**Background**

Packing lines stack cartons that are too heavy to lift by hand. Many already have a rigid pneumatic manipulator that carries the weight. They need a hand-guided vacuum lifting gripper for its end, so that one person can pick up, turn and set down a carton by its top.

**Goals**

- Lift closed cartons of up to 50 kg with tops of about 600 × 400 mm. Hold twice the rated load, as EN 13155 asks. Up to three straps, 12 mm wide and 0.6 mm thick, may lie anywhere across the top.
- Give the operator two handles, each good for 250 N.
- Turn the carton through at least 300°, with no more than 15 N at its corner. It stays put when the arm accelerates at 1 m/s², and survives a swing into the end stop at 90°/s.
- Report the weight to the manipulator's balancer as an air pressure, about 1 bar at full load, also for an off-centre carton.
- No wrong button and no lost signal may drop a hanging carton. A poor grip must be seen and heard.
- If the air fails, leave at least 8 s to lower the load.
- Survive setting down at 0.5 m/s.

**Constraints**

- Host flange: four M12 on a 100 mm square, 60 mm pilot.
- Supply: filtered air at 6 bar, 450 l/min, with a 30 l reserve in the manipulator. No electricity.
- At most 700 mm wide and 500 mm deep with the gripper square to the operator, and 1050 mm from host flange to carton.
- At most 36 kg.
- Indoor use, with cardboard dust.
- 40 a year, middle-priced. The maker is a small machine and sheet-metal shop. The volume pays for no moulds and for one costly die at most.

---

## What 50 kg of leaky cardboard asks for

Twice the rated load is 2 × 50 × 9.81 = 981 N. Board leaks, so I count on only 0.25 bar of vacuum. That needs 981 / 25,000 = 392 cm² of suction area.

I allow 15 kg for everything that hangs with the carton, so the weighing joint carries 65 kg, or 638 N.

| Choice | Alternative | Why it loses |
|---|---|---|
| Two foam-faced bars with 130 small cells | Four suction cups | Each cup needs 112 mm across; a strap under one lip costs a quarter of the grip |
| Ejector inside each bar | Ejectors in the head, vacuum hose down | A torn hose would empty the bars |
| Swivel below the handles | Swivel above them | The operator would have to walk round with the carton |
| Lever to a small load cell | Cell directly in the load line | 638 N at 1 bar needs 90 mm effective diameter, in line with the neck and its tubes |
| Tubes that twist, one hose loop | Rotary air joint | Seven passages for a turn of less than one revolution |

## A face that forgives straps and gaps

Each bar is 571 × 130 × 70 mm and has sixty-five openings of 30 × 15 mm. With round ends each opening is 4.02 cm², so the tool has 522 cm² and holds 1306 N at 0.25 bar.

Behind each opening lies a 4 mm ball. Air rushing through an uncovered cell lifts it onto a 2 mm seat. A 0.75 mm leak beside it lets a cell that is covered late draw again. Foam between the columns of openings is 13 mm wide, so a 12 mm strap can disturb only one column: ten cells over both bars. Three straps leave 100 cells, which hold 1004 N. Bars with ten columns instead of thirteen would be 129 mm shorter, but would leave 70 cells and only 703 N.

The ejectors use 2 × 200 = 400 l/min. Their flaps close when the air stops and keep about 2.4 litres of vacuum in each bar and its pad. On board that passes 2 l/min per cell I expect about 0.3 bar, still to be tested.

## Weighing without caring where the carton sits

A lever pivots under the neck, with the load 45 mm behind and the cell 123 mm in front. The cell sees 638 × 45 / 123 = 233 N. Its diaphragm works between a 50 mm piston and a 56 mm chamber, about 2200 mm², which gives 1.06 bar.

If the bars were fixed to the lever itself, a carton 50 mm further back would nearly double the reading. A guide link 64 mm below makes a parallelogram, so the hanger stays upright and only weight counts. All four pivots run on needle bearings, because friction here becomes weighing error. A skirt in silicone oil damps the cell.

The cell stands in front of the neck and adds no height. The fulcrum stays under the neck so that four M8 × 80 screws tie shaft, hub, deck and frame block together. The price is a load 45 mm off the swivel axis.

Setting down at 0.5 m/s pushes up with an estimated 1600 N. Two set screws over the hanger pass this to the deck, past the lever. The deck bends over 20 mm: 32 N m on 119 × 10 mm is 16 MPa.

## A swivel that turns by hand but does not wander

| | Needed | Given |
|---|---|---|
| Hold at 1 m/s² | 65 × 0.045 × 1 = 2.9 N m | 490 N × 0.35 × 24 mm ≈ 4 N m |
| Turn at the nearest carton corner, 332 mm out | 15 N at most | 4 / 0.332 = 12 N |
| Stop a 90°/s swing | about 3.8 J | buffers: ½ × 45 N m × 0.175 rad = 3.9 J |

There is no motor. Four springs press a phenolic plate against a steel flange. Two 32006 taper roller bearings, back to back, carry weight and tilt. Their 55 mm cups set the column at 70 × 3 mm. At each end a fixed pin meets the lug of a floating sleeve, which squeezes polyurethane buffers through 10°. Pin and lug take 30° of the circle, which leaves 330°.

## Letting go only on the ground

Release needs both red buttons, a load signal under 0.3 bar, and a valve that the lever's nose presses only when the bars stand on something. A lost signal alone therefore frees nothing. The suction valve is bistable and stays set without pilot air. A gauge shows the vacuum, and a whistle sounds until 0.25 bar is reached.

## Seven lines past a turning joint

One 6 mm and five 4 mm tubes run through the shaft's 18 mm bore, where they only twist. The 10 mm working hose hangs in a loop outside. Tubes to the lid have slack for it to come 120 mm off.

## Pieces for forty a year

| Pieces | Material | Process and what it asks |
|---|---|---|
| Column, host flange, bosses, yoke, handle tubes, bracket, feet | S235 | Sawn or laser-cut, the yoke also bent, welded, coated; the host pilot is bored after welding |
| Enclosure, lid | DC01 | Laser-cut and folded, 1.5 mm |
| Valve plate, covers | 5052-H32 | Laser-cut, covers bent |
| Deck plate | 6061-T6 | Laser-cut, holes finished on the mill |
| Lever, link, hanger, frame block, manifolds, caps, bezel | 6061-T6 | Milled; paired bores in one set-up |
| Cartridge, hub, hanger flange, cell parts | 6061-T6 | Turned or bored, then milled |
| Shaft, spacer, seal and stop sleeves | 42CrMo4 | Turned, shaft and stop sleeve also milled; running seats ground |
| Bar profiles | 6063-T6 | Extruded, all long features in one section; then drilled for 65 valves each and tapped at the ends |
| Gaskets, diaphragm / film, tape | NBR / PET | Laser-cut |
| Pads, inserts | Foam | Cut from sheet / milled |
| Brake plate, springs | Phenolic laminate, spring steel | Routed, coiled |

The profile takes the one die. It brings T-slots, screw channels and valve ribs that would otherwise be machined in 43 m of bar a year. Valves, ejectors, bearings, regulator, fittings and grips are bought.

## Building it, and getting back in

1. Weld, machine and coat the steel parts.
2. Build the bars, load cell and lever unit on the bench.
3. Stack the bearings on the shaft. The cones slide on by hand, so the stack also comes off again.
4. Draw the tubes through, push the cartridge into the column and fix it with eight M6 screws.
5. Fit yoke, enclosure and valve plate, lay the tubes in the head and close the lid.
6. Bolt on bracket and bars, lay the other tubes, close the covers, swing to both stops and test with a load.

The foam peels off for replacement. An ejector comes out behind one end cap.

## Check against the brief

| Target | Verdict |
|---|---|
| Twice 50 kg | Met by calculation at 0.25 bar with the carton centred and all cells covered: 1306 N. Not shown under three straps: the 100 cells left hold 1004 N if these are spread evenly, and a load 7 mm off centre uses up the margin. Missed if all three cross one end of the bars: the grip's middle then lies 64.5 mm off the load, and the carton peels off at 1004 × (284.5 − 64.5) / 284.5 = 776 N. Twice 50 kg would need 0.25 × 981 / 776 = 0.32 bar there; until a test shows that, a carton strapped so may weigh 39 kg at most, which falls short of the brief. The vacuum under straps is to be tested: with about 4 l/min through each open cell's leak, an ejector has to draw 50 × 2 + 15 × 4 = 160 l/min. A straight line from 350 l/min free to 80 l/min at 0.4 bar gives 0.28 bar there, and the real curve may sag below it. So the ejector must give way to one that draws 160 l/min at 0.32 bar from the same 200 l/min of air. Three straps laid along the bars could spoil all 65 cells of one bar: the buyer must say whether they occur |
| Handles, 250 N | Tube 47 MPa and yoke back beside its window 136 MPa in the worst level direction, both within S235; the bosses on the column's 3 mm wall are to be tested |
| 300° turn | Met: 330° |
| 15 N to turn; hold at 1 m/s² | 12 N and 2.9 of 4 N m by calculation; friction to be tested |
| End stop at 90°/s | To be tested: the three columns added for the straps bring about 0.2 of the 3.8 J, which leaves the buffers 0.1 J to spare, besides the brake's 4 N m × 0.175 rad = 0.7 J |
| Weight signal | 1.06 bar by calculation; off-centre error to be tested |
| No accidental drop | Met by the release chain at full load; cartons under about 3.5 kg stay below 0.3 bar, so only the set-down valve guards them: to be tested |
| Poor grip seen and heard | Partly missed: it reports vacuum, not cover. Feeler valves at the face's four outer corners must hold back "gripped" until all touch board, and an air-worked indicator on the lid must show it; smaller cartons, and 600 mm ones more than about 14 mm off centre lengthwise, will then whistle throughout, which would hide a failing vacuum: the former must not be lifted, the latter must be gripped again nearer the middle |
| 8 s after air failure | If the supply fails, 30 l × 2 bar / 6.7 l/s = 9 s, or just 8 s if load cell and whistle take their 50 l/min too; to be tested. Missed if the working hose tears under a porous carton |
| Set-down at 0.5 m/s | To be tested |
| Host flange | Met: four 13.5 mm holes for M12 on a 100 mm square, 60 mm pilot |
| Air, 450 l/min | Ejectors take 400, which leaves 50 for load cell and whistle: to be tested |
| No electricity; cardboard dust | All controls are pneumatic: met. A 100 µm screen guards each ejector; clogging is to be tested |
| Width, depth, height | Met: 636, about 445 and 918 mm, of 700, 500 and 1050 mm |
| 36 kg | Not shown yet: 33.6 kg estimated, but 34.9 kg by the model's volumes, which leaves between 1.1 and 2.4 kg for the second hose, pipes, feelers and indicator: to be weighed |
| Middle price | Not costed: needs quotes for die and bought parts, and the shop's hours |

These weak spots stay open; the feelers must cure the first two:

- Half the face covered may still signal "gripped" while holding only about 65 × 10 = 650 N. In tests without the feelers a 50 kg carton must cover both pads, and smaller loads are limited to 0.5 kg per covered cell.
- Bare foam may reach 0.2 bar, close to the 0.25 bar setting, so that is set at acceptance, and the feelers must hold back "gripped" here too.
- If the working hose tears, a porous carton is held for less than half a second. A second hose must run in parallel, each with a burst valve above and a non-return valve below, so that the sound one feeds both ejectors, and the branches from there to the bars must be metal pipe. Whether a burst valve shuts on a tear, yet stays open at each start and at 400 l/min, is to be tested, and the force to turn measured again.
- The brake's reserve is used up at 1 m/s² when the carton sits some 21 mm further off the axis. Springs for 4.9 N m would stretch that to 40 mm, but take 14.8 of the 15 N at the corner; how far off centre cartons will sit is a question for the buyer.

The model below still has the weaker ejectors and a single working hose with plastic branches, and neither feelers nor indicator. I won't release it for lifting until all these changes are drawn in and tested.

design.py (build123d, millimetres) builds the pieces and their assembly, and ends with product, the parts list, where each made piece names the folder of its shop programs. Its other words: bodies: what moves as one, the first standing still; joins: how the copies of a body hold; joints: a tree, each at 0 in the pose drawn; holds_by: the pair that keeps a setting, or hand, or load; rattles: tumbles in a closed room; stops: copies that meet at the end of a range; loops: pins that close a linkage; followers: pushed along until they touch; cables: drawn only; order: each copy with the way it comes from, and how far; show: about six seconds of the product at work; stands: false if it is held, hung or bolted down; mounted: what a wall, door or bench holds; bends: pressed aside as the other moves; part_of: the larger machine; in_place: wound, tied or threaded where it sits; carries: the load of its use; yearly: how many are made in a year; spec: the ratings, loads, sizes and flows of such a product; drives: what moves each axis; tools: tool points with their payload. Part 1 of 4:

FILE: design.py
"""Hand-guided vacuum lifter for cartons: control head, swivel, weighing unit and two area gripper bars. All pneumatic, 50 kg."""

import functools
import math
from typing import NamedTuple

from build123d import *


X, Y, Z = (1, 0, 0), (0, 1, 0), (0, 0, 1)
NX, NY, NZ = (-1, 0, 0), (0, -1, 0), (0, 0, -1)
SIDES = (-1, 1)
UP, DOWN = (Align.CENTER, Align.CENTER, Align.MIN), (Align.CENTER, Align.CENTER, Align.MAX)
COARSE = {4: 0.7, 5: 0.8, 6: 1, 8: 1.25, 10: 1.5}  # pitch by thread size
CLEAR = {4: 4.5, 5: 5.5, 6: 6.6, 8: 9, 10: 11, 12: 13.5}  # clearance hole by thread size
G14_D, G14_PITCH, G14_DRILL = 13.16, 1.337, 11.8  # G1/4 air port
LEAD = 0.5  # lead-in chamfer of bores and spigots
PILOT_PLAY = 0.04  # comes off every spigot
TIGHT, EASY = -0.03, 0.02  # dowel reamers: under size to press a bought pin or needle cup in, over size to slip it in


class Bore(NamedTuple):
    """A drilled hole; depth is that of its full diameter."""

    at: tuple
    along: tuple
    d: float
    depth: float
    tap: float = 0
    pitch: float = 0
    thread: float = 0  # length of the thread
    ream: bool = False
    sink: float = 0  # diameter of the countersink
    head: tuple = ()  # diameter and depth of the counterbore


def tapped(at, along, size, thread, depth=None):
    """A coarse thread in a hole that is drilled two pitches deeper."""
    pitch = COARSE[size]
    return Bore(at, along, round(size - pitch + 0.01, 1), depth or thread + 2 * pitch, size, pitch, thread)


def reamed(at, along, d, depth):
    return Bore(at, along, d, depth, ream=True, sink=round(d) + 2 * LEAD)


def mouth(at, along, d):
    """The lead-in of a hole that is made from the other side, or by another tool."""
    return Bore(at, along, d, 0, sink=round(d) + 2 * LEAD)


def corners(x, y):
    return [(i * x, j * y) for i in SIDES for j in SIDES]


def circle_of(d, count, start=0):
    turns = [math.radians(start + 360 * k / count) for k in range(count)]
    return [(d / 2 * math.cos(t), d / 2 * math.sin(t)) for t in turns]


CARTON, CARTON_AT, CARTON_R = (625, 400, 287), (-14, 10), 5
STRAP_XS, STRAP_W, STRAP_T = (-190, 22, 141), 12, 0.6
CARTON_TOP = CARTON[2] + STRAP_T

# ---------------------------------------------------------------- gripper bars
BAR_L, BAR_W, BAR_H = 571, 130, 70
BAR_Y = 88  # each bar's middle from the tool's
BAR_R, BAR_FOOT_R = 5, 2  # upper and lower edges
CAP_T, CAP_EDGE = 15, 1
GASKET_T, GASKET_GAP = 1, 0.8  # free, and with the cap screws at 1.7 N m
PROFILE_L = BAR_L - 2 * (CAP_T + GASKET_GAP)
WALL, INNER_R = 2.5, 1
RIB_W, RIB_H, ROW_PITCH, ROWS = 8, 10, 21, 5  # floor ribs that hold the ball valves
CELL_PITCH, CELLS = 43, 13  # valves along a rib; three straps may spoil three of them
BALL_D, CHAMBER_D, CHAMBER_H, SEAT_D = 4, 5, 6.5, 2
BLEED_D, BLEED_Y = 0.75, 5.5  # a set leak beside each ball: a cell that is covered late draws again, and dead cells lower the gauge's reading
SLOT_Y, SLOT_MOUTH, SLOT_LIP, SLOT_W, SLOT_DEEP = 41, 8.2, 4.5, 16, 12.2  # T-slot, series 8, its inside
ROOF_RIB_W, ROOF_RIB_T = 14, 6  # takes the sensing port
CHANNEL_Y, CHANNEL_INSET, CHANNEL_BOSS = 57.5, 8, 5  # screw channels in the four corners
CAP_SCREWS = [(s * CHANNEL_Y, z) for s in SIDES for z in (CHANNEL_INSET, BAR_H - CHANNEL_INSET)]
CAP_SCREW_HEAD = (11, 6.5)
SHOULDER_Z = BAR_H - SLOT_DEEP - WALL  # underside of the T-slots
ROW_YS = [(k - (ROWS - 1) / 2) * ROW_PITCH for k in range(ROWS)]
VALVES = [((k - (CELLS - 1) / 2) * CELL_PITCH, y) for y in ROW_YS for k in range(CELLS)]
PAD_L, PAD_W, PAD_T, PAD_R = 569, 126, 20, 4
OPENING_L, OPENING_W = 30, 15
FILM_T, FILM_SLOT_L, FILM_SLOT_W = 0.5, 8, 2  # the ball rests on the slot, the air goes round it
TAPE_T, TAPE_WINDOW = 0.5, 14  # holds the plain film on; its windows keep the glue away from balls and leaks
SQUEEZE = 5  # of the foam, under suction
PAD_Z = -TAPE_T - FILM_T - PAD_T  # the foam's face, from the bar's underside
BAR_Z = CARTON_TOP - SQUEEZE - PAD_Z  # underside of the bars
JET_Y, JET_Z = 30, 37  # axis of air port, ejector and silencer
SOCKET_D, INLET_D, SOCKET_DEEP, SOCKET_LEAD = 20, 16, 6, 1  # the ejector's inlet is smaller than its outlet, so it fits one way only
EJECTOR_L, EJECTOR_D, SCREEN_AT, SCREEN_L, SILENCER_D = 150, 22, 14, 100, 26
JET_X = BAR_L / 2 - CAP_T + SOCKET_DEEP  # floor of each cap's socket
JET_PLAY = 0.8  # end play of ejector and silencer, so that the caps seat on their gaskets
EJECTOR_X = JET_X - JET_PLAY  # the air pushes both against the exhaust cap
SILENCER_L = JET_X + EJECTOR_X - EJECTOR_L + SOCKET_DEEP
GASKET_HOLE = 28
VENT_D, VENT_CIRCLE = 4, 12  # exhaust holes
INSERT_PLAY, INSERT_GROOVE_Z, INSERT_GROOVE_W, CROSS_W, CROSS_X = 0.5, 15, 14, 30, 204.5
STORE_W, STORE_Y = 60, -22  # vacuum store behind the ejector's flaps
INSERT_L, INSERT_W = PROFILE_L - 2 * INSERT_PLAY, BAR_W - 2 * (WALL + INSERT_PLAY)
INSERT_H = SHOULDER_Z - WALL - INSERT_PLAY
INSERT_GROOVE_H, INSERT_FOOT_Y = INSERT_GROOVE_Z - WALL, ROW_YS[-1] - INSERT_GROOVE_W / 2
TROUGH_W = SILENCER_D + 2 * INSERT_PLAY  # the trough leads ejector and silencer into their sockets
TROUGH_Z = JET_Z - TROUGH_W / 2 - WALL  # above the insert's underside
CROSS_H = TROUGH_Z + 3

PROFILE_VALVES = [Bore((x, y, 0), Z, CHAMBER_D, CHAMBER_H) for x, y in VALVES]
PROFILE_SEATS = [Bore((x, y, 0), Z, SEAT_D, RIB_H + 1) for x, y in VALVES]
PROFILE_BLEEDS = [Bore((x, y + BLEED_Y, 0), Z, BLEED_D, WALL + 0.5) for x, y in VALVES]
PROFILE_THREADS = [tapped((s * PROFILE_L / 2, y, z), (-s, 0, 0), 6, 14, 18) for s in SIDES for y, z in CAP_SCREWS]
PROFILE_PORT = [tapped((0, 0, BAR_H), NZ, 5, ROOF_RIB_T + 2)]
# A cap lies with its outer face up; its x is the bar's y and its y the bar's z.
CAP_HOLES = [Bore((x, y, CAP_T), NZ, CLEAR[6], CAP_T + 1, head=CAP_SCREW_HEAD) for x, y in CAP_SCREWS]
SUPPLY_PORT = [Bore((JET_Y, JET_Z, CAP_T), NZ, G14_DRILL, CAP_T + 4, G14_D, G14_PITCH, CAP_T - SOCKET_DEEP + 3)]
EXHAUST_HOLES = [Bore((x - JET_Y, y + JET_Z, CAP_T), NZ, VENT_D, CAP_T - SOCKET_DEEP + 1) for x, y in [(0, 0), *circle_of(VENT_CIRCLE, 6)]]

# ---------------------------------------------------------------- bracket
PLATE_T = 8  # foot plates, lugs and yoke
FOOT_L, FOOT_W, FOOT_R, FOOT_SCREW_X, FOOT_SLOT_L, FOOT_HOLE = 128, 112, 10, 48, 13, 16
FOOT_Z = BAR_Z + BAR_H
BEAM_SIZE, BEAM_L, BEAM_WALL, BEAM_R, BEAM_PLAY = 40, 330, 2.5, 5, 0.3
BEAM_Z = BAR_Z + 172
LUG_W, LUG_R, LUG_BOLT_PITCH = 40, 6, 20
LUG_H = BEAM_Z + BEAM_SIZE / 2 - FOOT_Z - PLATE_T
LUG_X = BEAM_SIZE / 2 + BEAM_PLAY  # inner face
LUG_BOLT_ZS = [BEAM_Z + s * LUG_BOLT_PITCH / 2 for s in SIDES]
CRUSH_D, CRUSH_WALL, CRUSH_HOLE = 13, 2, 13.25  # sleeves through the beam take the clamp of the lug bolts
POST_W, POST_DEEP, POST_L = 40, 60, 40
FLANGE_D, FLANGE_T, FLANGE_CIRCLE = 120, 12, 95  # four M10, their circle
FLANGE_Z = BEAM_Z + BEAM_SIZE / 2 + POST_L
FLANGE_SCREWS = circle_of(FLANGE_CIRCLE, 4, 45)
DISC_T, DISC_EDGE = 24, 2  # the hanger's flange
DISC_Z = FLANGE_Z + FLANGE_T
DUCT_Y, DUCT_D, BEAM_DUCT_D, POST_WAY = 19, 12, 16, 25  # one straight way for the sensing tubes, up through beam, post and flanges
DOWEL_D, DOWEL_L, DOWEL_OUT = 10, 40, 8  # centres both flanges and the hanger

BEAM_HOLES = [Bore((-BEAM_SIZE / 2, s * BAR_Y, z - BEAM_Z), X, CRUSH_HOLE, BEAM_SIZE + 1) for s in SIDES for z in LUG_BOLT_ZS]
BEAM_HOLES += [Bore((0, DUCT_Y, -BEAM_SIZE / 2), Z, BEAM_DUCT_D, BEAM_WALL + 1)]
BEAM_HOLES += [Bore((0, POST_DEEP / 2 - BEAM_WALL - POST_WAY / 2, BEAM_SIZE / 2), NZ, POST_WAY, BEAM_WALL + 1)]
FLANGE_HOLES = [reamed((0, 0, FLANGE_T), NZ, DOWEL_D + EASY, FLANGE_T + 2), Bore((0, DUCT_Y, FLANGE_T), NZ, DUCT_D, FLANGE_T + 1)]
FLANGE_HOLES += [Bore((x, y, FLANGE_T), NZ, CLEAR[10], FLANGE_T + 1) for x, y in FLANGE_SCREWS]

# ---------------------------------------------------------------- weighing unit, inside
AXIS_Y = -45  # swivel axis, column and fulcrum
CELL_Y = -168  # load cell
ARM, NOSE = -AXIS_Y, AXIS_Y - CELL_Y  # the lever's two arms
WEIGH_RANGE = 1  # degrees
HANGER_Z = DISC_Z + DISC_T
LINK_Z = HANGER_Z + 30
LEVER_Z = LINK_Z + 64
DECK_Z, DECK_T = LEVER_Z + 38, 10
LEVER_W, LEVER_R, LEVER_SLOPE, NOSE_H, NOSE_END, NOSE_R = 30, 14, (75, 105), 10, 27, 4
LINK_R = 12
PIN_D, PIN_L, NEEDLE_OD, NEEDLE_L = 10, 87, 14, 10  # h6 pins, a slip fit in their cheeks
PIN_GROOVE_D, PIN_GROOVE_W, PIN_GRIP = 9.6, 1.1, 80.3  # DIN 471 10 x 1 at each end
SHIM_OD, SHIM_BORE, SHIM_T, SHIM_SEAT, SHIM_SUNK = 18, 12, 1, 18.25, 0.5  # captive in lever and link
SHIM_X = LEVER_W / 2 - SHIM_SUNK
FORK_W = 2 * (SHIM_X + SHIM_T) + 0.3
FORK_ROOM, FORK_R, FORK_LEAD = 22, 5.5, 1  # from a pin to the floor of its slot
HANGER_W, HANGER_T, HANGER_SCREW_X, HANGER_SILL = 80, 25, 24, 12
HANGER_H = LEVER_Z + LEVER_R - HANGER_Z
FRAME_W, FRAME_T, FRAME_BELOW, FRAME_R = 80, 50, 18, 7.5
FRAME_TOP, FRAME_BOTTOM = DECK_Z - LEVER_Z, LINK_Z - FRAME_BELOW - LEVER_Z
NECK_SCREWS = corners(27, 16)
STOP_L, LOW_STOP_X, HIGH_STOP_Y = 35, 30, -108  # set screws in the deck: one over the lever for overloads, two over the hanger's cheeks for setting down
TAPPET_L, TAPPET_CROWN = 25, 10  # it touches the piston rod level with the fulcrum, and so does not scrub
COVER_T, COVER_R, COVER_H, COVER_SLIT = 1.5, 2, 138, 6
COVER_FRONT, COVER_BACK = -222, 26
STANDOFF_L, STANDOFF_AF, STANDOFF_STUD, STANDOFF_DEPTH = 20, 8, 8, 10
COVER_X = FRAME_W / 2 + STANDOFF_L + COVER_T
COVER_L, COVER_Y = COVER_BACK - COVER_FRONT, (COVER_BACK + COVER_FRONT) / 2
COVER_Z = DECK_Z + DECK_T - COVER_H / 2
COVER_SCREW_X = 38
DECK_W, DECK_L, DECK_R = 2 * (COVER_X - COVER_T) - 1, COVER_L - 2 * COVER_T - 1, 4
HUB_PILOT_D, HUB_PILOT_H = 24, 4
ROD_D, ROD_L, ROD_HOLE, BUSH_PLAY = 10, 88, 14, 0.04
DECK_WAY, DECK_WAY_D = (26, -113), 14  # for the load cell's two tubes

# Load cell: a piston presses a diaphragm on a bleed nozzle until the air above it carries the load.
CELL_Z = DECK_Z + DECK_T
CELL_D, CELL_FOOT_D, CELL_FOOT_H, CELL_H, CELL_EDGE = 80, 45, 20, 42, 1
CELL_ROOM_D, CELL_ROOM_H, CELL_BREATHER, BREATHER_Z = 56, 9, 3, 37
# Dashpot: the piston's skirt dips into a well with 7 mm of silicone oil, 100 000 cSt; its 6000 N s/m keep the cell from hammering
WELL_Z, WELL_POST_D, SKIRT_D, SKIRT_BORE, SKIRT_H = 22, 30, 52, 34, 10
CELL_FOOT_SCREWS, CELL_SCREWS = circle_of(32, 4, 45), circle_of(68, 6, 30)
BUSH_OD, BUSH_L = 12, 15
DIAPHRAGM_T, DIAPHRAGM_GAP = 1, 0.8  # free, and with the cap screws at 1 N m
CELL_CAP_Z, CELL_CAP_T, CELL_CAP_ROOM = CELL_Z + CELL_H + DIAPHRAGM_GAP, 19, 4
NOZZLE_D, NOZZLE_BORE, GALLERY_Z, FEED_Y, SIGNAL_X = 6, 3, 10, 12, 22
PISTON_D, PISTON_T = 50, 8
PISTON_H, PISTON_TRAVEL = SKIRT_H + PISTON_T, CELL_ROOM_H - PISTON_T
PISTON_Z = CELL_Z + CELL_H - PISTON_H
ROD_SEAT = LEVER_Z + ROD_L - PISTON_Z  # floor of the rod's blind hole
REGULATOR_Z, REGULATOR_SCREWS, REGULATOR_BASE, REGULATOR_PORT_Z, REGULATOR_DEEP = CELL_CAP_Z + CELL_CAP_T, circle_of(52, 2, 60), 4, 24, 36

# Vacuum manifold across the housing's front; origin in the middle of its upper rear edge.
BLOCK_W, BLOCK_H, BLOCK_T = 104, 90, 20
BLOCK_Y = COVER_FRONT + COVER_T + BLOCK_T
BLOCK_AIR_Z, BLOCK_VACUUM_Z, BLOCK_PORT_X, BLOCK_VALVE_X, BLOCK_HANG_X = -22, -38, 22, 41, 28
BLOCK_VALVE_Z = (BLOCK_AIR_Z + BLOCK_VACUUM_Z) / 2
THROTTLE_D, THROTTLE_DEEP = 1, 7  # under the blow-off valve's outlet; it keeps the vacuum gallery within the gauge's range
LOGIC_W, LOGIC_L, LOGIC_T, LOGIC_SCREW_PITCH, LOGIC_PORT_PITCH = 20, 50, 28, 40, 12  # sub-base logic valves
# Set-down valve: the lever's nose presses its plunger only when the bars stand on something
SET_DOWN_Z, SET_DOWN_PORT_X, PLUNGER_OUT, PLUNGER_D, PLUNGER_GAP, PLUNGER_TRAVEL = -78, 12, 12, 5, 0.6, 2.5
PLUNGER_TIP = LEVER_Z - LEVER_R - PLUNGER_GAP - DECK_Z - SET_DOWN_Z  # above the valve's middle
BLOCK_PORTS = [(s * BLOCK_PORT_X, z) for z in (BLOCK_AIR_Z, BLOCK_VACUUM_Z) for s in SIDES]
LOGIC_SCREWS = [(i * BLOCK_VALVE_X, BLOCK_VALVE_Z + j * LOGIC_SCREW_PITCH / 2) for i in SIDES for j in SIDES] + [(s * LOGIC_SCREW_PITCH / 2, SET_DOWN_Z) for s in SIDES]

DISC_HOLES = [reamed((0, 0, 0), Z, DOWEL_D + TIGHT, DISC_T + 2), Bore((0, DUCT_Y, 0), Z, DUCT_D, DISC_T + 1)]
DISC_HOLES += [Bore((s * HANGER_SCREW_X, 0, 0), Z, CLEAR[8], DISC_T + 1, head=(15, 9)) for s in SIDES]
DISC_HOLES += [tapped((x, y, 0), Z, 10, DISC_T + 3) for x, y in FLANGE_SCREWS]
HANGER_HOLES = [reamed((HANGER_W / 2, 0, z - HANGER_Z), NX, PIN_D + EASY, HANGER_W + 2) for z in (LINK_Z, LEVER_Z)]
HANGER_HOLES += [reamed((0, 0, 0), Z, DOWEL_D + EASY, HANGER_SILL + 2), *[tapped((s * HANGER_SCREW_X, 0, 0), Z, 8, 17) for s in SIDES]]
FRAME_HOLES = [reamed((FRAME_W / 2, 0, z - LEVER_Z), NX, PIN_D + EASY, FRAME_W + 2) for z in (LINK_Z, LEVER_Z)]
FRAME_HOLES += [tapped((s * FRAME_W / 2, 0, COVER_Z - LEVER_Z), (-s, 0, 0), 5, 10) for s in SIDES]
FRAME_HOLES += [tapped((x, y, FRAME_TOP), NZ, 8, 17) for x, y in NECK_SCREWS]
LEVER_BORES = [reamed((SHIM_X, y, 0), NX, NEEDLE_OD + TIGHT, LEVER_W + 2) for y in (0, ARM)] + [mouth((-SHIM_X, y, 0), X, NEEDLE_OD + TIGHT) for y in (0, ARM)]
LEVER_BORES += [Bore((s * LEVER_W / 2, y, 0), (-s, 0, 0), NEEDLE_OD + TIGHT, 0, head=(SHIM_SEAT, SHIM_SUNK)) for s in SIDES for y in (0, ARM)]
LEVER_TAPPET = [tapped((0, -NOSE, -LEVER_R), Z, 8, NOSE_H + 4)]
# Outlines of lever and link: y, z and corner radius.
LEVER_OUTLINE = [(ARM + LEVER_R, -LEVER_R, LEVER_R), (ARM + LEVER_R, LEVER_R, LEVER_R), (-LEVER_SLOPE[0], LEVER_R, 20), (-LEVER_SLOPE[1], NOSE_H - LEVER_R, 20),
                 (-NOSE - NOSE_END, NOSE_H - LEVER_R, NOSE_R), (-NOSE - NOSE_END, -LEVER_R, NOSE_R)]
LINK_OUTLINE = [(ARM + LINK_R, -LINK_R, LINK_R), (ARM + LINK_R, LINK_R, LINK_R), (-LINK_R, LINK_R, LINK_R), (-LINK_R, -LINK_R, LINK_R)]
# Outlines of hanger and frame block: x, z and corner radius.
HANGER_OUTLINE = [(-HANGER_W / 2, 0), (HANGER_W / 2, 0), (HANGER_W / 2, HANGER_H), (FORK_W / 2, HANGER_H), (FORK_W / 2, LEVER_Z - FORK_ROOM - HANGER_Z, FORK_R),
                  (-FORK_W / 2, LEVER_Z - FORK_ROOM - HANGER_Z, FORK_R), (-FORK_W / 2, HANGER_H), (-HANGER_W / 2, HANGER_H)]
HANGER_WINDOW = [(x, z, FORK_R) for x, z in ((-FORK_W / 2, HANGER_SILL), (FORK_W / 2, HANGER_SILL), *[(s * FORK_W / 2, LINK_Z + FORK_ROOM - HANGER_Z) for s in (1, -1)])]
FRAME_CHEEK = [(FORK_W / 2, LINK_Z + FORK_ROOM - LEVER_Z, FRAME_R), (FORK_W / 2, FRAME_BOTTOM + FORK_LEAD, 0), (FORK_W / 2 + FORK_LEAD, FRAME_BOTTOM, 0), (FRAME_W / 2, FRAME_BOTTOM, 0),
               (FRAME_W / 2, FRAME_TOP, 0), (FORK_W / 2 + FORK_LEAD, FRAME_TOP, 0), (FORK_W / 2, FRAME_TOP - FORK_LEAD, 0), (FORK_W / 2, -FORK_ROOM, FRAME_R)]
FRAME_OUTLINE = FRAME_CHEEK + [(-x, z, r) for x, z, r in reversed(FRAME_CHEEK)]
DECK_HOLES = [Bore((x, y + AXIS_Y - COVER_Y, DECK_T), NZ, CLEAR[8], DECK_T + 1) for x, y in NECK_SCREWS]
DECK_HOLES += [Bore((x, y + CELL_Y - COVER_Y, DECK_T), NZ, CLEAR[5], DECK_T + 1) for x, y in CELL_FOOT_SCREWS]
DECK_HOLES += [Bore((s * BLOCK_HANG_X, BLOCK_Y - BLOCK_T / 2 - COVER_Y, DECK_T), NZ, CLEAR[5], DECK_T + 1) for s in SIDES]
DECK_HOLES += [reamed((0, AXIS_Y - COVER_Y, DECK_T), NZ, HUB_PILOT_D, DECK_T + 2), Bore((0, CELL_Y - COVER_Y, DECK_T), NZ, ROD_HOLE, DECK_T + 1),
               tapped((0, HIGH_STOP_Y - COVER_Y, DECK_T), NZ, 6, DECK_T + 2), Bore((DECK_WAY[0], DECK_WAY[1] - COVER_Y, DECK_T), NZ, DECK_WAY_D, DECK_T + 1, sink=DECK_WAY_D + 2 * LEAD)]
DECK_HOLES += [tapped((s * LOW_STOP_X, -COVER_Y, DECK_T), NZ, 6, DECK_T + 2) for s in SIDES]
CELL_HOLES = [tapped((x, y, 0), Z, 5, 12) for x, y in CELL_FOOT_SCREWS] + [tapped((x, y, CELL_H), NZ, 5, 11) for x, y in CELL_SCREWS]
CELL_HOLES += [Bore((-CELL_D / 2, 0, BREATHER_Z), X, CELL_BREATHER, (CELL_D - CELL_ROOM_D) / 2 + 1)]
PISTON_HOLES = [Bore((SKIRT_D / 2, 0, SKIRT_H - 2.5), NX, CELL_BREATHER, (SKIRT_D - SKIRT_BORE) / 2 + 1)]  # vents the skirt above the oil
CELL_CAP_HOLES = [Bore((x, y, CELL_CAP_T), NZ, CLEAR[5], CELL_CAP_T + 1, head=(9.5, 9)) for x, y in CELL_SCREWS]
CELL_CAP_HOLES += [tapped((x, y, CELL_CAP_T), NZ, 4, 7.5) for x, y in REGULATOR_SCREWS]
CELL_CAP_HOLES += [Bore((0, FEED_Y, CELL_CAP_T), NZ, 3, CELL_CAP_T - CELL_CAP_ROOM + 1),  # feed from the regulator
                   Bore((0, 0, 0), Z, NOZZLE_BORE, GALLERY_Z), Bore((-CELL_D / 2, 0, GALLERY_Z), X, 4, CELL_D / 2 + 2),  # nozzle and its vent
                   Bore((SIGNAL_X, 0, CELL_CAP_ROOM), Z, 3, GALLERY_Z - CELL_CAP_ROOM)]
SIGNAL_FLAT = CELL_D / 2 - 1  # spot face of the signal port
CELL_CAP_HOLES += [tapped((SIGNAL_FLAT, 0, GALLERY_Z), NX, 5, 6, SIGNAL_FLAT - SIGNAL_X + 2)]
BLOCK_HOLES = [Bore((BLOCK_W / 2, -BLOCK_T / 2, z), NX, 9, BLOCK_W / 2 + BLOCK_VALVE_X + 2, 10, 1, 10) for z in (BLOCK_AIR_Z, BLOCK_VACUUM_Z)]
BLOCK_HOLES += [tapped((x, 0, z), NY, 5, 7.5, BLOCK_T / 2) for x, z in BLOCK_PORTS] + [tapped((x, 0, z), NY, 4, 9) for x, z in LOGIC_SCREWS]
BLOCK_HOLES += [Bore((s * BLOCK_VALVE_X, 0, z), NY, 3, BLOCK_T / 2) for s, z in ((-1, BLOCK_AIR_Z), (-1, BLOCK_VACUUM_Z), (1, BLOCK_AIR_Z))]
BLOCK_HOLES += [Bore((BLOCK_VALVE_X, 0, BLOCK_VACUUM_Z), NY, THROTTLE_D, THROTTLE_DEEP)]
BLOCK_HOLES += [tapped((s * BLOCK_HANG_X, -BLOCK_T / 2, 0), NZ, 5, 11.5) for s in SIDES]
BLOCK_HOLES += [tapped((s * COVER_SCREW_X, -BLOCK_T, COVER_Z - DECK_Z), Y, 5, 10) for s in SIDES]

# ---------------------------------------------------------------- swivel
SWIVEL_RANGE, BUFFER_TRAVEL = 165, 10  # each way, and on into the buffers
HUB_Z, HUB_D, HUB_FOOT_D, HUB_FOOT_H, HUB_H = DECK_Z + DECK_T, 88, 78, 10, 40
SHAFT_Z = HUB_Z + HUB_H
SHAFT_FLANGE_T, SHAFT_PILOT_D, SHAFT_PILOT_H, NECK_D, NECK_R, NECK_H = 15, 30, 3, 38, 1.5, 43
CARTRIDGE_Z = SHAFT_Z + SHAFT_FLANGE_T + NECK_H
SHAFT_D, SHAFT_BORE, LAND_D = 30, 18, 35
BEARING_OD, BEARING_T, CUP_T, BEARING_PITCH = 55, 17, 13, 66  # 32006
SEAT_FIT, CUP_FIT = SHAFT_D - 0.014, BEARING_OD - 0.02  # the offset load turns with the shaft: g6 under the cones, which slide on by hand, and N7 round the cups
SEAL_T, SHOULDER_BORE = 7, 47
COLUMN_SIZE, COLUMN_WALL, COLUMN_R = 70, 3, 6
COLLAR_T = 15  # the cartridge's visible end
# The spigot is screwed against the column's left and back walls; it stands off the other two, and off the weld seam in the left wall
SPIGOT_SEAT, SPIGOT_PLAY, SPIGOT_R, SEAM_W, SEAM_RUN, SEAM_R = COLUMN_SIZE / 2 - COLUMN_WALL, 1.5, 5, 14, 5, 11
SPIGOT_FREE = SPIGOT_SEAT - SPIGOT_PLAY
SPIGOT_OUTLINE = [(-SPIGOT_SEAT, -SPIGOT_FREE, SPIGOT_R), (SPIGOT_FREE, -SPIGOT_FREE, SPIGOT_R), (SPIGOT_FREE, SPIGOT_SEAT, SPIGOT_R), (-SPIGOT_SEAT, SPIGOT_SEAT, SPIGOT_R),
                  (-SPIGOT_SEAT, SEAM_W / 2 + SEAM_RUN), (-SPIGOT_FREE, SEAM_W / 2, SEAM_R), (-SPIGOT_FREE, -SEAM_W / 2, SEAM_R), (-SPIGOT_SEAT, -SEAM_W / 2 - SEAM_RUN)]
CROSS_SCREW_X, CROSS_ROWS, CROSS_HOLE = 22, {NX: (34, 63), Y: (43, 72)}, 7
# The stack in the cartridge, from its lower face; the cone spacer is ground to leave 0.02 to 0.05 of end play
CONE_AT = COLLAR_T + CUP_T - BEARING_T
SPACER_AT, SPACER_L = COLLAR_T + CUP_T, BEARING_PITCH - BEARING_T
SLEEVE_AT, SLEEVE_L, SLEEVE_BORE = SPACER_AT + SPACER_L + BEARING_T, 20, SHAFT_D + 0.06
CARTRIDGE_L = SLEEVE_AT + SEAL_T + 3
TAB_T, NUT_D, NUT_T, NUT_PITCH = 1.25, 45, 7, 1.5  # MB6 and KM6
# Friction brake on the cartridge's top: four springs press a plate against the seal sleeve's flange with 490 N, for about 4 N m
BRAKE_D, BRAKE_FLANGE_T, BRAKE_SIZE, BRAKE_R, BRAKE_T, BRAKE_BORE = 58, 4, 60, 4, 4, 38
BRAKE_AT = SLEEVE_AT + SLEEVE_L - BRAKE_FLANGE_T - BRAKE_T
SPRING_WIRE, SPRING_D, SPRING_COILS, SPRING_FREE, SPRING_POCKET, SPRINGS = 1.5, 9, 6, 24, (9.5, 16), corners(24, 24)
SPRING_AT = CARTRIDGE_L - SPRING_POCKET[1]
SPRING_L = BRAKE_AT - SPRING_AT
GUIDE_D, GUIDE_L, GUIDE_IN, GUIDE_HOLE = 5, 40, 8, 5.2  # the pins inside the springs keep the plate from turning
# The shaft, from its flange's underside
NECK_TOP = SHAFT_FLANGE_T + NECK_H - 2
LAND_TOP = CARTRIDGE_Z + CONE_AT - SHAFT_Z
NUT_SEAT = CARTRIDGE_Z + SLEEVE_AT + SLEEVE_L - SHAFT_Z
RELIEF_AT, RELIEF_W, RELIEF_D = NUT_SEAT - 6, 3.15, 27.6
THREAD_TOP, TAIL_D, SHAFT_L = NUT_SEAT + 10, 28, NUT_SEAT + 17
CATCH_AT, CATCH_GROOVE_D, CATCH_GROOVE_W = THREAD_TOP + 1.5, 26.6, 1.6  # DIN 471 28 x 1.5
KEYWAY_W, KEYWAY_FLOOR = 6, 12.5
# The stop: a pin under the collar meets the lug of a sleeve that floats on the neck. Two pins in the sleeve's wings then squeeze
# polyurethane buffers in the shaft's flange: 10 degrees and 45 N m take up 50 kg at 90 degrees a second
STOP_PIN_D, STOP_PIN_L, STOP_PIN_IN, STOP_R, STOP_ANGLE = 8, 35, 21, 37, 135
STOP_AT = circle_of(2 * STOP_R, 1, STOP_ANGLE)[0]
STOP_SLEEVE_D, STOP_SLEEVE_BORE, STOP_SLEEVE_H = 46, NECK_D + 0.2, NECK_H - 0.5
WING_D, WING_W, WING_T, WING_ROOT, STOP_LUG_D, STOP_LUG_H = 86, 32, 8, 10.5, 84, 10
STOP_LUG_W = 2 * STOP_R * math.sin(math.radians(180 - SWIVEL_RANGE)) - STOP_PIN_D
BUFFER_D, BUFFER_L, BUFFER_CIRCLE, BUFFER_SLOT_W, BUFFER_SLOT_ANGLE, WING_PIN_D, WING_PIN_L = 16, 12.5, 64, 17, 22, 10, 22
BUFFER_ANGLE = BUFFER_SLOT_ANGLE + math.degrees((BUFFER_SLOT_W - BUFFER_D) / BUFFER_CIRCLE)  # each lies in the end of its slot, squeezed 0.3 by the pin
WING_PINS, BUFFERS = circle_of(BUFFER_CIRCLE, 2, 90), [p for s in SIDES for p in circle_of(BUFFER_CIRCLE, 2, 90 + s * BUFFER_ANGLE)]


def cross_screws(half):
    """Point and outward direction of each screw between column and cartridge, on faces that lie half from the axis."""
    return [((half * x + s * CROSS_SCREW_X * y, half * y + s * CROSS_SCREW_X * x, z), (x, y, 0)) for (x, y, _), rows in CROSS_ROWS.items() for z in rows for s in SIDES]


HUB_HOLES = [Bore((x, y, HUB_H), NZ, CLEAR[8], HUB_H + 1) for x, y in NECK_SCREWS]
SHAFT_HOLES = [Bore((x, y, 0), Z, CLEAR[8], SHAFT_FLANGE_T + 0.5) for x, y in NECK_SCREWS]
WING_HOLES = [reamed((x, y, 0), Z, WING_PIN_D + TIGHT, WING_T + 2) for x, y in WING_PINS]
CARTRIDGE_HOLES = [tapped(at, (-x, -y, 0), 6, 10.4, 12) for at, (x, y, _) in cross_screws(SPIGOT_SEAT)]
CARTRIDGE_HOLES += [reamed((*STOP_AT, 0), Z, STOP_PIN_D + TIGHT, STOP_PIN_IN + 1)]
CARTRIDGE_HOLES += [Bore((x, y, CARTRIDGE_L), NZ, GUIDE_D + TIGHT, SPRING_POCKET[1] + GUIDE_IN + 1, ream=True, head=SPRING_POCKET) for x, y in SPRINGS]
BRAKE_HOLES = [Bore((x, y, BRAKE_T), NZ, GUIDE_HOLE, BRAKE_T + 0.3) for x, y in SPRINGS]

# ---------------------------------------------------------------- column and head
HEAD_Z = BAR_Z + 655  # middle of the head, and the handles
COLUMN_Z, HOST_Z = CARTRIDGE_Z + COLLAR_T, HEAD_Z + 230
COLUMN_L = HOST_Z - COLUMN_Z
HOST_SIZE, HOST_T, HOST_R, HOST_SQUARE, HOST_PILOT = 140, 12, 12, 100, 60  # flange to the manipulator, 4 x M12
TONGUE_W, TONGUE_HOLE = 56, 29  # guides the conduit's upper end
COUPLING_D, COUPLING_L, COUPLING_OFFSET, COUPLING_Z = 42, 44, 14, HOST_Z + 80  # the air plug, on the free ends of its four tubes
HEAD_W, HEAD_H, HEAD_FRONT, HEAD_BACK = 300, 180, -245, -115
SHEET_T, SHEET_R, LID_DEEP, LID_PLAY, LID_LAP, CORNER_GAP, CORNER_RELIEF = 1.5, 1.5, 22, 1, 19, 0.3, 1.5
BOX_W, BOX_H = HEAD_W - 2 * (SHEET_T + LID_PLAY), HEAD_H - 2 * (SHEET_T + LID_PLAY)
BOX_DEEP = HEAD_BACK - HEAD_FRONT - LID_DEEP + LID_LAP
LID_SCREW_X, LID_SCREW_IN, RIVET_HOLE, RIVET_NECK, RIVET_L = 95, 15, 6, 2.7, 7.2  # the lid bears on the heads of four rivet nuts, as thick as its play
YOKE_W, YOKE_H, YOKE_DEEP, YOKE_R, YOKE_TIP_R = 346, 95, 158, 10, 32
YOKE_WINDOW, YOKE_WINDOW_X, YOKE_WAY = (76, 44, 10), 76, 30
HANDLE_Y, HANDLE_D, HANDLE_WALL, HANDLE_SPAN, GRIP_D, GRIP_L, GRIP_END = -232, 25, 2, 636, 36, 135, 5
HANDLE_L = HANDLE_SPAN / 2 - GRIP_END - (YOKE_W / 2 - PLATE_T)
BOSS_D, BOSSES = 16, corners(17, 30)
BOSS_L = AXIS_Y - COLUMN_SIZE / 2 - HEAD_BACK - PLATE_T
WAY_D, PANEL_WAY = 20, 25  # grommets between column, head and valve plate
FEED_HOLE, FEED_Z, CLIP_Z = 12, 66, -10  # in the column's back, from the head's middle: the way of the housing's air, and its clip
CLIP_D, CLIP_W, CLIP_T, CLIP_SCREW_X, CLIP_END = 6, 10, 1.2, 11, 16
# On the lid: x, and height above the head's middle
RELEASE_BUTTONS, GRIP_BUTTON, TOGGLE, GAUGE = [(-120, 48), (120, 48)], (120, 4), (0, -26), (0, 62)
BUTTON_HOLE, BUTTON_TRAVEL, BUTTON_PORTS, BUTTON_PORT_X = 22.5, 4, (28, 42), 21
TOGGLE_HOLE, TOGGLE_PIVOT, TOGGLE_THROW, TOGGLE_PORT = 12.2, 7, 50, (20, 24)
BEZEL_W, BEZEL_H, BEZEL_T, BEZEL_R, BEZEL_SCREW_PITCH = 34, 48, 14, 6, 34
GAUGE_D, BEZEL_RECESS_D, GAUGE_RECESS, GAUGE_HOLE = 23, 24, 5, 14
GAUGE_READING = 50  # degrees from the middle of the scale, at -0.5 bar
# Inside the head
PANEL_W, PANEL_H, PANEL_T, PANEL_R, PANEL_SPACER, PANEL_SCREWS = 282, 94, 3, 6, 20, corners(133, 30)
PANEL_Y = HEAD_BACK - SHEET_T - PANEL_SPACER  # back of the valve plate
ELBOW_AXIS, ELBOW_REACH = 16.5, 27
MANIFOLD_L, MANIFOLD_H, MANIFOLD_T = 108, 35, 30
MANIFOLD_AT = (ELBOW_AXIS, 16)  # its lower left corner
MANIFOLD_GALLERY, MANIFOLD_FEED, MANIFOLD_OUT = 23, 64, 89
MANIFOLD_PILOTS, MANIFOLD_ALARM, MANIFOLD_MOUNTS, MAIN_SCREWS = (18, 54, 72), 12, [(12, 8), (76, 8)], (50, 101)
MAIN_L, MAIN_H, MAIN_PILOTS = 66, 28, [(-21, 22), (-14, 7)]  # suction valve; set and reset ports
INTERLOCK_AT, INTERLOCK_SIZE, INTERLOCK_PORTS, INTERLOCK_SCREW_PITCH = (-80, -8), (60, 30, 25), (18, 4, -12), 44
ALARM_AT, ALARM_SIZE, ALARM_PORTS, ALARM_SCREW_PITCH = (80, -33), (50, 20, 25), (-18, -6, 6, 18), 36  # warning valve; pilot, pilot through, outlet and inlet
PORT_OUT = 5  # collar of a valve's own push-in port
CONDUIT_Y, CONDUIT_D, CONDUIT_BORE, CONDUIT_HOLE, CONDUIT_SEAT = PANEL_Y - PANEL_T - MANIFOLD_T / 2, 28, 23, 25.5, 10
CONDUIT_TOP, CONDUIT_PITCH = HOST_Z + HOST_T + 8, 4
CONDUIT_L = CONDUIT_TOP - (HEAD_Z + BOX_H / 2 + CONDUIT_SEAT)
RISER_OFFSET = 8.5  # signal tubes beside the supply tube
HOSE_AT, HOSE_HOLE = (MANIFOLD_AT[0] + MANIFOLD_OUT, MANIFOLD_AT[1] + MANIFOLD_H + ELBOW_AXIS), 20.5
LOOP_AT, LOOP_HOLE = (102, -67), 12.5  # the gland that grips the housing's air tube where it leaves the head
WHISTLE_AT = (124, -67)  # in the head's back
FORK_AT, FORK_LEAN, FORK_PITCH, FORK_L = (212, 6, BAR_Z + 247), 20, 18, 48  # Y-piece of the working hose
ELBOW_TURNS = (-40, 0)  # the bars' elbows are turned toward it

COLUMN_HOLES = [Bore((*at[:2], at[2] - COLLAR_T), (-x, -y, 0), CROSS_HOLE, COLUMN_WALL + 1) for at, (x, y, _) in cross_screws(COLUMN_SIZE / 2)]
COLUMN_HOLES += [Bore((0, -COLUMN_SIZE / 2, HEAD_Z - COLUMN_Z), Y, WAY_D, COLUMN_WALL + 1), Bore((0, COLUMN_SIZE / 2, HEAD_Z + FEED_Z - COLUMN_Z), NY, FEED_HOLE, COLUMN_WALL + 1),
                 tapped((CLIP_SCREW_X, COLUMN_SIZE / 2, HEAD_Z + CLIP_Z - COLUMN_Z), NY, 4, COLUMN_WALL + 2)]
TONGUE_Y = CONDUIT_Y - AXIS_Y
BOSS_HOLES = [tapped((0, 0, BOSS_L), NZ, 8, 14)]
YOKE_HOLES = [Bore((x, y, PLATE_T), NZ, CLEAR[8], PLATE_T + 1, sink=18) for x, y in BOSSES] + [tapped((x, y, 0), Z, 5, PLATE_T + 2) for x, y in PANEL_SCREWS]
BEZEL_HOLES = [tapped((0, 0, 0), Z, 5, BEZEL_T - GAUGE_RECESS + 2), *[tapped((0, s * BEZEL_SCREW_PITCH / 2, 0), Z, 4, 8) for s in SIDES]]
# The air manifold lies on its back; x along it, y up.
MANIFOLD_HOLES = [Bore((0, MANIFOLD_GALLERY, MANIFOLD_T / 2), X, G14_DRILL, 12, G14_D, G14_PITCH, 9.5), Bore((0, MANIFOLD_GALLERY, MANIFOLD_T / 2), X, 8, MANIFOLD_PILOTS[-1] + 3),
                  Bore((MANIFOLD_OUT, MANIFOLD_H, MANIFOLD_T / 2), NY, G14_DRILL, 12, G14_D, G14_PITCH, 9.5),
                  Bore((MANIFOLD_OUT, 0, MANIFOLD_T / 2), Y, 8, MANIFOLD_H - 10), Bore((MANIFOLD_FEED, 0, MANIFOLD_T / 2), Y, 7, MANIFOLD_GALLERY)]
MANIFOLD_HOLES += [tapped((*p, MANIFOLD_T), NZ, 5, 6, MANIFOLD_T / 2) for p in [*[(x, MANIFOLD_GALLERY) for x in MANIFOLD_PILOTS], (MANIFOLD_OUT, MANIFOLD_ALARM)]]
BRAKE_PORT = tapped((MANIFOLD_PILOTS[0], MANIFOLD_H, MANIFOLD_T / 2), NY, 5, 6, MANIFOLD_H - MANIFOLD_GALLERY)
MANIFOLD_HOLES += [BRAKE_PORT] + [tapped((x, y, 0), Z, 4, 9) for x, y in MANIFOLD_MOUNTS] + [tapped((x, 0, MANIFOLD_T / 2), Y, 4, 9) for x in MAIN_SCREWS]


# ---------------------------------------------------------------- sketches and features that several pieces share
def outline(points):
    """A polygon in the plane of its sketch; a third number rounds that corner."""
    edges, ends = [], []
    for before, here, after in zip([points[-1], *points], points, [*points[1:], points[0]]):
        p = Vector(*here[:2])
        a, b = (Vector(*before[:2]) - p).normalized(), (Vector(*after[:2]) - p).normalized()
        r, half = (here[2] if len(here) > 2 else 0), math.radians(a.get_angle(b)) / 2
        ends.append((p + a * r / math.tan(half), p + b * r / math.tan(half)))
        if r:
            edges.append(Edge.make_three_point_arc(ends[-1][0], p + (a + b).normalized() * (r / math.sin(half) - r), ends[-1][1]))
    edges += [Edge.make_line(a[1], b[0]) for a, b in zip(ends, [*ends[1:], ends[0]]) if (a[1] - b[0]).length > 1e-6]
    face = Face(Wire(edges))
    return face if face.normal_at().Z > 0 else -face


def section(points):
    """The half section of a round piece, from (diameter, z) corners."""
    return Plane.XZ * outline([(p[0] / 2, *p[1:]) for p in points])


def channel(width, height, t, r):
    """The section of a sheet bent to a U; the outside of its floor lies on y = 0."""
    x = width / 2
    return outline([(-x, height), (-x, 0, r + t), (x, 0, r + t), (x, height), (x - t, height), (x - t, t, r), (t - x, t, r), (t - x, height)])


@functools.cache
def drill_body(b):
    """What drill, tap, counterbore and countersink take out, along z."""
    wide = b.tap or b.d
    points = [(0, 0)]
    if b.head:
        points += [(b.head[0], 0), b.head, (wide, b.head[1])]
    elif b.sink:
        points += [(b.sink, 0), (wide, (b.sink - wide) / 2)]
    else:
        points += [(wide, 0)]
    if b.tap:
        points += [(b.tap, b.thread), (b.d, b.thread)]
    if b.depth > b.thread:
        points += [(b.d, b.depth)]
    with BuildPart() as body:
        revolve(section([*points, (0, b.depth + 0.3 * b.d)]), Axis.Z)
    return body.part


def drill(bores):
    """Drills the holes into the piece that is being built."""
    add([Plane(b.at, z_dir=b.along) * drill_body(b._replace(at=(), along=())) for b in bores], mode=Mode.SUBTRACT)


def hexagon(across):
    return outline(circle_of(across / math.cos(math.radians(30)), 6))


def tray(width, height, deep):
    """Adds a sheet tray with lapped corners to the piece that is being built; its floor lies on z = 0."""
    bend = SHEET_R + SHEET_T
    extrude(Plane.XZ * channel(width, deep, SHEET_T, SHEET_R), height / 2 - bend, both=True)
    extrude(Plane.YZ * channel(height, deep, SHEET_T, SHEET_R), width / 2 - bend, both=True)
    with Locations(*[(0, s * (height - SHEET_T) / 2, deep) for s in SIDES]):
        Box(width, SHEET_T, deep - bend - CORNER_RELIEF, align=DOWN)
    with Locations(*[(s * (width - SHEET_T) / 2, 0, deep) for s in SIDES]):
        Box(SHEET_T, height - 2 * (SHEET_T + CORNER_GAP), deep - bend - CORNER_RELIEF, align=DOWN)


# ---------------------------------------------------------------- made pieces: gripper bars
BAR_OUTLINE = [(-BAR_W / 2, 0, BAR_FOOT_R), (BAR_W / 2, 0, BAR_FOOT_R), (BAR_W / 2, BAR_H, BAR_R), (-BAR_W / 2, BAR_H, BAR_R)]


def profile_outline():
    """The extrusion's outside, with its two T-slots."""
    lip, floor = BAR_H - SLOT_LIP, BAR_H - SLOT_DEEP
    half = [(SLOT_MOUTH / 2, BAR_H, 0.5), (SLOT_MOUTH / 2, lip, 0.5), (SLOT_W / 2, lip, 0.5), (SLOT_W / 2, floor, INNER_R)]
    slot = half + [(-y, z, r) for y, z, r in reversed(half)]
    return [*BAR_OUTLINE[:3], *[(s * SLOT_Y + y, z, r) for s in (1, -1) for y, z, r in slot], BAR_OUTLINE[3]]


def profile_cavity():
    """The vacuum chamber: roof rib, T-slot housings, screw bosses and the ribs on the floor."""
    side, housing, boss = BAR_W / 2 - WALL, SLOT_Y - SLOT_W / 2 - WALL, CHANNEL_Y - CHANNEL_BOSS
    right = [(boss, WALL), (boss, CHANNEL_INSET + CHANNEL_BOSS), (side, CHANNEL_INSET + CHANNEL_BOSS), (side, SHOULDER_Z), (housing, SHOULDER_Z),
             (housing, BAR_H - WALL), (ROOF_RIB_W / 2, BAR_H - WALL), (ROOF_RIB_W / 2, BAR_H - ROOF_RIB_T)]
    ribs = [p for y in ROW_YS for p in ((y - RIB_W / 2, WALL), (y - RIB_W / 2, RIB_H), (y + RIB_W / 2, RIB_H), (y + RIB_W / 2, WALL))]
    return [(y, z, INNER_R) for y, z in ribs + right + [(-y, z) for y, z in reversed(right)]]


def make_profile():
    with BuildPart() as profile:
        with BuildSketch(Plane.YZ):
            add(outline(profile_outline()))
            add(outline(profile_cavity()), mode=Mode.SUBTRACT)
            with Locations(*CAP_SCREWS):
                Circle(PROFILE_THREADS[0].d / 2, mode=Mode.SUBTRACT)
        extrude(amount=PROFILE_L / 2, both=True)
        drill(PROFILE_VALVES)
        drill(PROFILE_SEATS + PROFILE_BLEEDS + PROFILE_THREADS + PROFILE_PORT)
    return profile.part


def end_cap(jet_x, socket, ports):
    with BuildPart() as cap:
        extrude(outline(BAR_OUTLINE), CAP_T)
        chamfer(cap.edges().group_by(Axis.Z)[-1], CAP_EDGE)
        with Locations((jet_x, JET_Z)):
            Cylinder(socket / 2, SOCKET_DEEP, align=UP, mode=Mode.SUBTRACT)
        chamfer(cap.faces().sort_by(Axis.Z)[0].inner_wires().edges(), SOCKET_LEAD)
        drill(CAP_HOLES + ports)
    return cap.part


def make_supply_cap():
    return end_cap(JET_Y, INLET_D, SUPPLY_PORT)


def make_exhaust_cap():
    return end_cap(-JET_Y, SOCKET_D, EXHAUST_HOLES)


def make_gasket():
    with BuildPart() as gasket:
        with BuildSketch():
            add(outline(BAR_OUTLINE))
            with Locations(*CAP_SCREWS):
                Circle(CLEAR[6] / 2, mode=Mode.SUBTRACT)
            with Locations((JET_Y, JET_Z)):
                Circle(GASKET_HOLE / 2, mode=Mode.SUBTRACT)
        extrude(amount=GASKET_T)
    return gasket.part


def make_insert():
    """Closed-cell filler: grooves and steps feed the valve rows, a cross groove joins them to the ejector's trough and the vacuum store."""
    with BuildPart() as insert:
        Box(INSERT_L, INSERT_W, INSERT_H, align=UP)
        with Locations(*[(0, y) for y in ROW_YS[1:-1]]):
            Box(INSERT_L, INSERT_GROOVE_W, INSERT_GROOVE_H, align=UP, mode=Mode.SUBTRACT)
        with Locations(*[(0, s * INSERT_W / 2) for s in SIDES]):
            Box(INSERT_L, INSERT_W - 2 * INSERT_FOOT_Y, INSERT_GROOVE_H, align=UP, mode=Mode.SUBTRACT)
        with Locations((CROSS_X, 0)):
            Box(CROSS_W, INSERT_W, CROSS_H, align=UP, mode=Mode.SUBTRACT)
        for y, width in ((JET_Y, TROUGH_W), (STORE_Y, STORE_W)):
            with Locations((0, y, TROUGH_Z)):
                Box(INSERT_L, width, INSERT_H, align=UP, mode=Mode.SUBTRACT)
    return insert.part


def slotted_sheet(t, slot_l, slot_w):
    with BuildPart() as sheet:
        with BuildSketch():
            RectangleRounded(PAD_L, PAD_W, PAD_R)
            with Locations(*VALVES):
                SlotOverall(slot_l, slot_w, mode=Mode.SUBTRACT)
        extrude(amount=t)
    return sheet.part


def make_valve_tape():
    with BuildPart() as tape:
        with BuildSketch():
            RectangleRounded(PROFILE_L, PAD_W, PAD_R)
            with Locations(*VALVES):
                Circle(TAPE_WINDOW / 2, mode=Mode.SUBTRACT)
        extrude(amount=TAPE_T)
    return tape.part


def make_valve_film():
    return slotted_sheet(FILM_T, FILM_SLOT_L, FILM_SLOT_W)


def make_foam_pad():
    return slotted_sheet(PAD_T, OPENING_L, OPENING_W)


# ---------------------------------------------------------------- made pieces: bracket
def make_foot_plate():
    with BuildPart() as foot:
        with BuildSketch():
            RectangleRounded(FOOT_L, FOOT_W, FOOT_R)
            Circle(FOOT_HOLE / 2, mode=Mode.SUBTRACT)
            with Locations(*corners(FOOT_SCREW_X, SLOT_Y)):
                SlotOverall(FOOT_SLOT_L, CLEAR[8], rotation=90, mode=Mode.SUBTRACT)
        extrude(amount=PLATE_T)
    return foot.part


def make_lug():
    with BuildPart() as lug:
        with BuildSketch() as flat:
            Rectangle(LUG_W, LUG_H, align=(Align.CENTER, Align.MIN))
            fillet(flat.vertices().group_by(Axis.Y)[-1], LUG_R)
            with Locations(*[(0, z - FOOT_Z - PLATE_T) for z in LUG_BOLT_ZS]):
                Circle(CLEAR[8] / 2, mode=Mode.SUBTRACT)
        extrude(amount=PLATE_T)
    return lug.part


def hollow_section(w, h, wall, r):
    with BuildSketch() as tube:
        RectangleRounded(w, h, r)
        RectangleRounded(w - 2 * wall, h - 2 * wall, r - wall, mode=Mode.SUBTRACT)
    return tube.sketch

def make_beam():
    with BuildPart() as beam:
        extrude(Plane.XZ * hollow_section(BEAM_SIZE, BEAM_SIZE, BEAM_WALL, BEAM_R), BEAM_L / 2, both=True)
        drill(BEAM_HOLES)
    return beam.part


def make_beam_sleeve():
    return ring(CRUSH_D, CRUSH_D - 2 * CRUSH_WALL, BEAM_SIZE)


def make_post():
    with BuildPart() as post:
        extrude(hollow_section(POST_W, POST_DEEP, BEAM_WALL, BEAM_R), POST_L)
    return post.part


def make_bracket_flange():
    with BuildPart() as flange:
        Cylinder(FLANGE_D / 2, FLANGE_T, align=UP)
        drill(FLANGE_HOLES)
    return flange.part


# ---------------------------------------------------------------- made pieces: weighing unit
def make_hanger_flange():
    with BuildPart() as disc:
        Cylinder(FLANGE_D / 2, DISC_T, align=UP)
        chamfer(disc.edges().group_by(Axis.Z)[-1], DISC_EDGE)
        chamfer(disc.edges().group_by(Axis.Z)[0], LEAD)
        drill(DISC_HOLES)
    return disc.part


def make_hanger():
    """A fork for the lever above a window for the guide link."""
    with BuildPart() as hanger:
        with BuildSketch(Plane.XZ):
            add(outline(HANGER_OUTLINE))
            add(outline(HANGER_WINDOW), mode=Mode.SUBTRACT)
        extrude(amount=HANGER_T / 2, both=True)
        chamfer(hanger.edges().group_by(Axis.Y)[0], LEAD)
        drill(HANGER_HOLES)
    return hanger.part


def make_frame_block():
    """Two cheeks and a web; origin on the fulcrum."""
    with BuildPart() as frame:
        extrude(Plane.XZ * outline(FRAME_OUTLINE), FRAME_T / 2, both=True)
        drill(FRAME_HOLES)
    return frame.part


def make_lever():
    with BuildPart() as lever:
        extrude(Plane.YZ * outline(LEVER_OUTLINE), LEVER_W / 2, both=True)
        drill(LEVER_BORES + LEVER_TAPPET)
    return lever.part


def make_guide_link():
    with BuildPart() as link:
        extrude(Plane.YZ * outline(LINK_OUTLINE), LEVER_W / 2, both=True)
        drill(LEVER_BORES)
    return link.part


def make_deck_plate():
    with BuildPart() as deck:
        with BuildSketch():
            RectangleRounded(DECK_W, DECK_L, DECK_R)
        extrude(amount=DECK_T)
        drill(DECK_HOLES)
    return deck.part


def make_cell_body():
    with BuildPart() as body:
        Cylinder(CELL_FOOT_D / 2, CELL_FOOT_H, align=UP)
        chamfer(body.edges().group_by(Axis.Z)[0], LEAD)
        with Locations((0, 0, CELL_H)):
            Cylinder(CELL_D / 2, CELL_H - CELL_FOOT_H, align=DOWN)
            chamfer(body.edges().filter_by(GeomType.CIRCLE).group_by(SortBy.RADIUS)[-1], CELL_EDGE)
            Cylinder(CELL_ROOM_D / 2, CELL_ROOM_H, align=DOWN, mode=Mode.SUBTRACT)
        chamfer(body.edges().group_by(Axis.Z)[-1].sort_by(SortBy.RADIUS)[0], CELL_EDGE)
        with BuildSketch(Plane.XY.offset(WELL_Z)):  # the dashpot's well
            Circle(CELL_ROOM_D / 2)
            Circle(WELL_POST_D / 2, mode=Mode.SUBTRACT)
        extrude(amount=CELL_H - CELL_ROOM_H - WELL_Z, mode=Mode.SUBTRACT)
        drill([reamed((0, 0, CELL_H - CELL_ROOM_H), NZ, BUSH_OD, CELL_H), mouth((0, 0, 0), Z, BUSH_OD), *CELL_HOLES])
    return body.part


def make_cell_cap():
    with BuildPart() as cap:
        Cylinder(CELL_D / 2, CELL_CAP_T, align=UP)
        chamfer(cap.edges().filter_by(GeomType.CIRCLE), CELL_EDGE)
        with BuildSketch():  # pressure chamber round the nozzle
            Circle(CELL_ROOM_D / 2)
            Circle(NOZZLE_D / 2, mode=Mode.SUBTRACT)
        extrude(amount=CELL_CAP_ROOM, mode=Mode.SUBTRACT)
        with Locations((SIGNAL_FLAT, 0)):
            Box(CELL_D, CELL_D, CELL_CAP_T, align=(Align.MIN, Align.CENTER, Align.MIN), mode=Mode.SUBTRACT)
        drill(CELL_CAP_HOLES)
    return cap.part


def make_diaphragm():
    with BuildPart() as diaphragm:
        with BuildSketch():
            Circle(CELL_D / 2 - CELL_EDGE)
            with Locations(*CELL_SCREWS):
                Circle(CLEAR[5] / 2, mode=Mode.SUBTRACT)
        extrude(amount=DIAPHRAGM_T)
    return diaphragm.part


# Corners of the piston as (diameter, z): outside from the crown down, inside from the skirt's rim up
PISTON_OUTSIDE = [(PISTON_D - 2 * CELL_EDGE, PISTON_H), (PISTON_D, PISTON_H - CELL_EDGE), (PISTON_D, SKIRT_H + CELL_EDGE), (SKIRT_D, SKIRT_H)]
PISTON_INSIDE = [(SKIRT_BORE, 0), (SKIRT_BORE, SKIRT_H), (ROD_D + TIGHT + 2 * LEAD, SKIRT_H), (ROD_D + TIGHT, SKIRT_H + LEAD), (ROD_D + TIGHT, ROD_SEAT)]


def make_piston():
    with BuildPart() as piston:
        revolve(section([(0, PISTON_H), *PISTON_OUTSIDE, (SKIRT_D, 0), *PISTON_INSIDE, (0, ROD_SEAT)]), Axis.Z)
        drill(PISTON_HOLES)
    return piston.part


def make_vacuum_manifold():
    with BuildPart() as block:
        Box(BLOCK_W, BLOCK_T, BLOCK_H, align=(Align.CENTER, Align.MAX, Align.MAX))
        drill(BLOCK_HOLES)
    return block.part


def make_housing_cover():
    """One half of the bright housing, lying on its side face; the two halves are alike."""
    with BuildPart() as cover:
        extrude(Plane.XZ * channel(COVER_L, COVER_X - COVER_SLIT / 2, COVER_T, COVER_R), COVER_H / 2, both=True)
        drill([Bore((AXIS_Y - COVER_Y, 0, 0), Z, CLEAR[5], COVER_T), Bore((-COVER_L / 2, 0, COVER_X - COVER_SCREW_X), X, CLEAR[5], COVER_T)])
    return cover.part
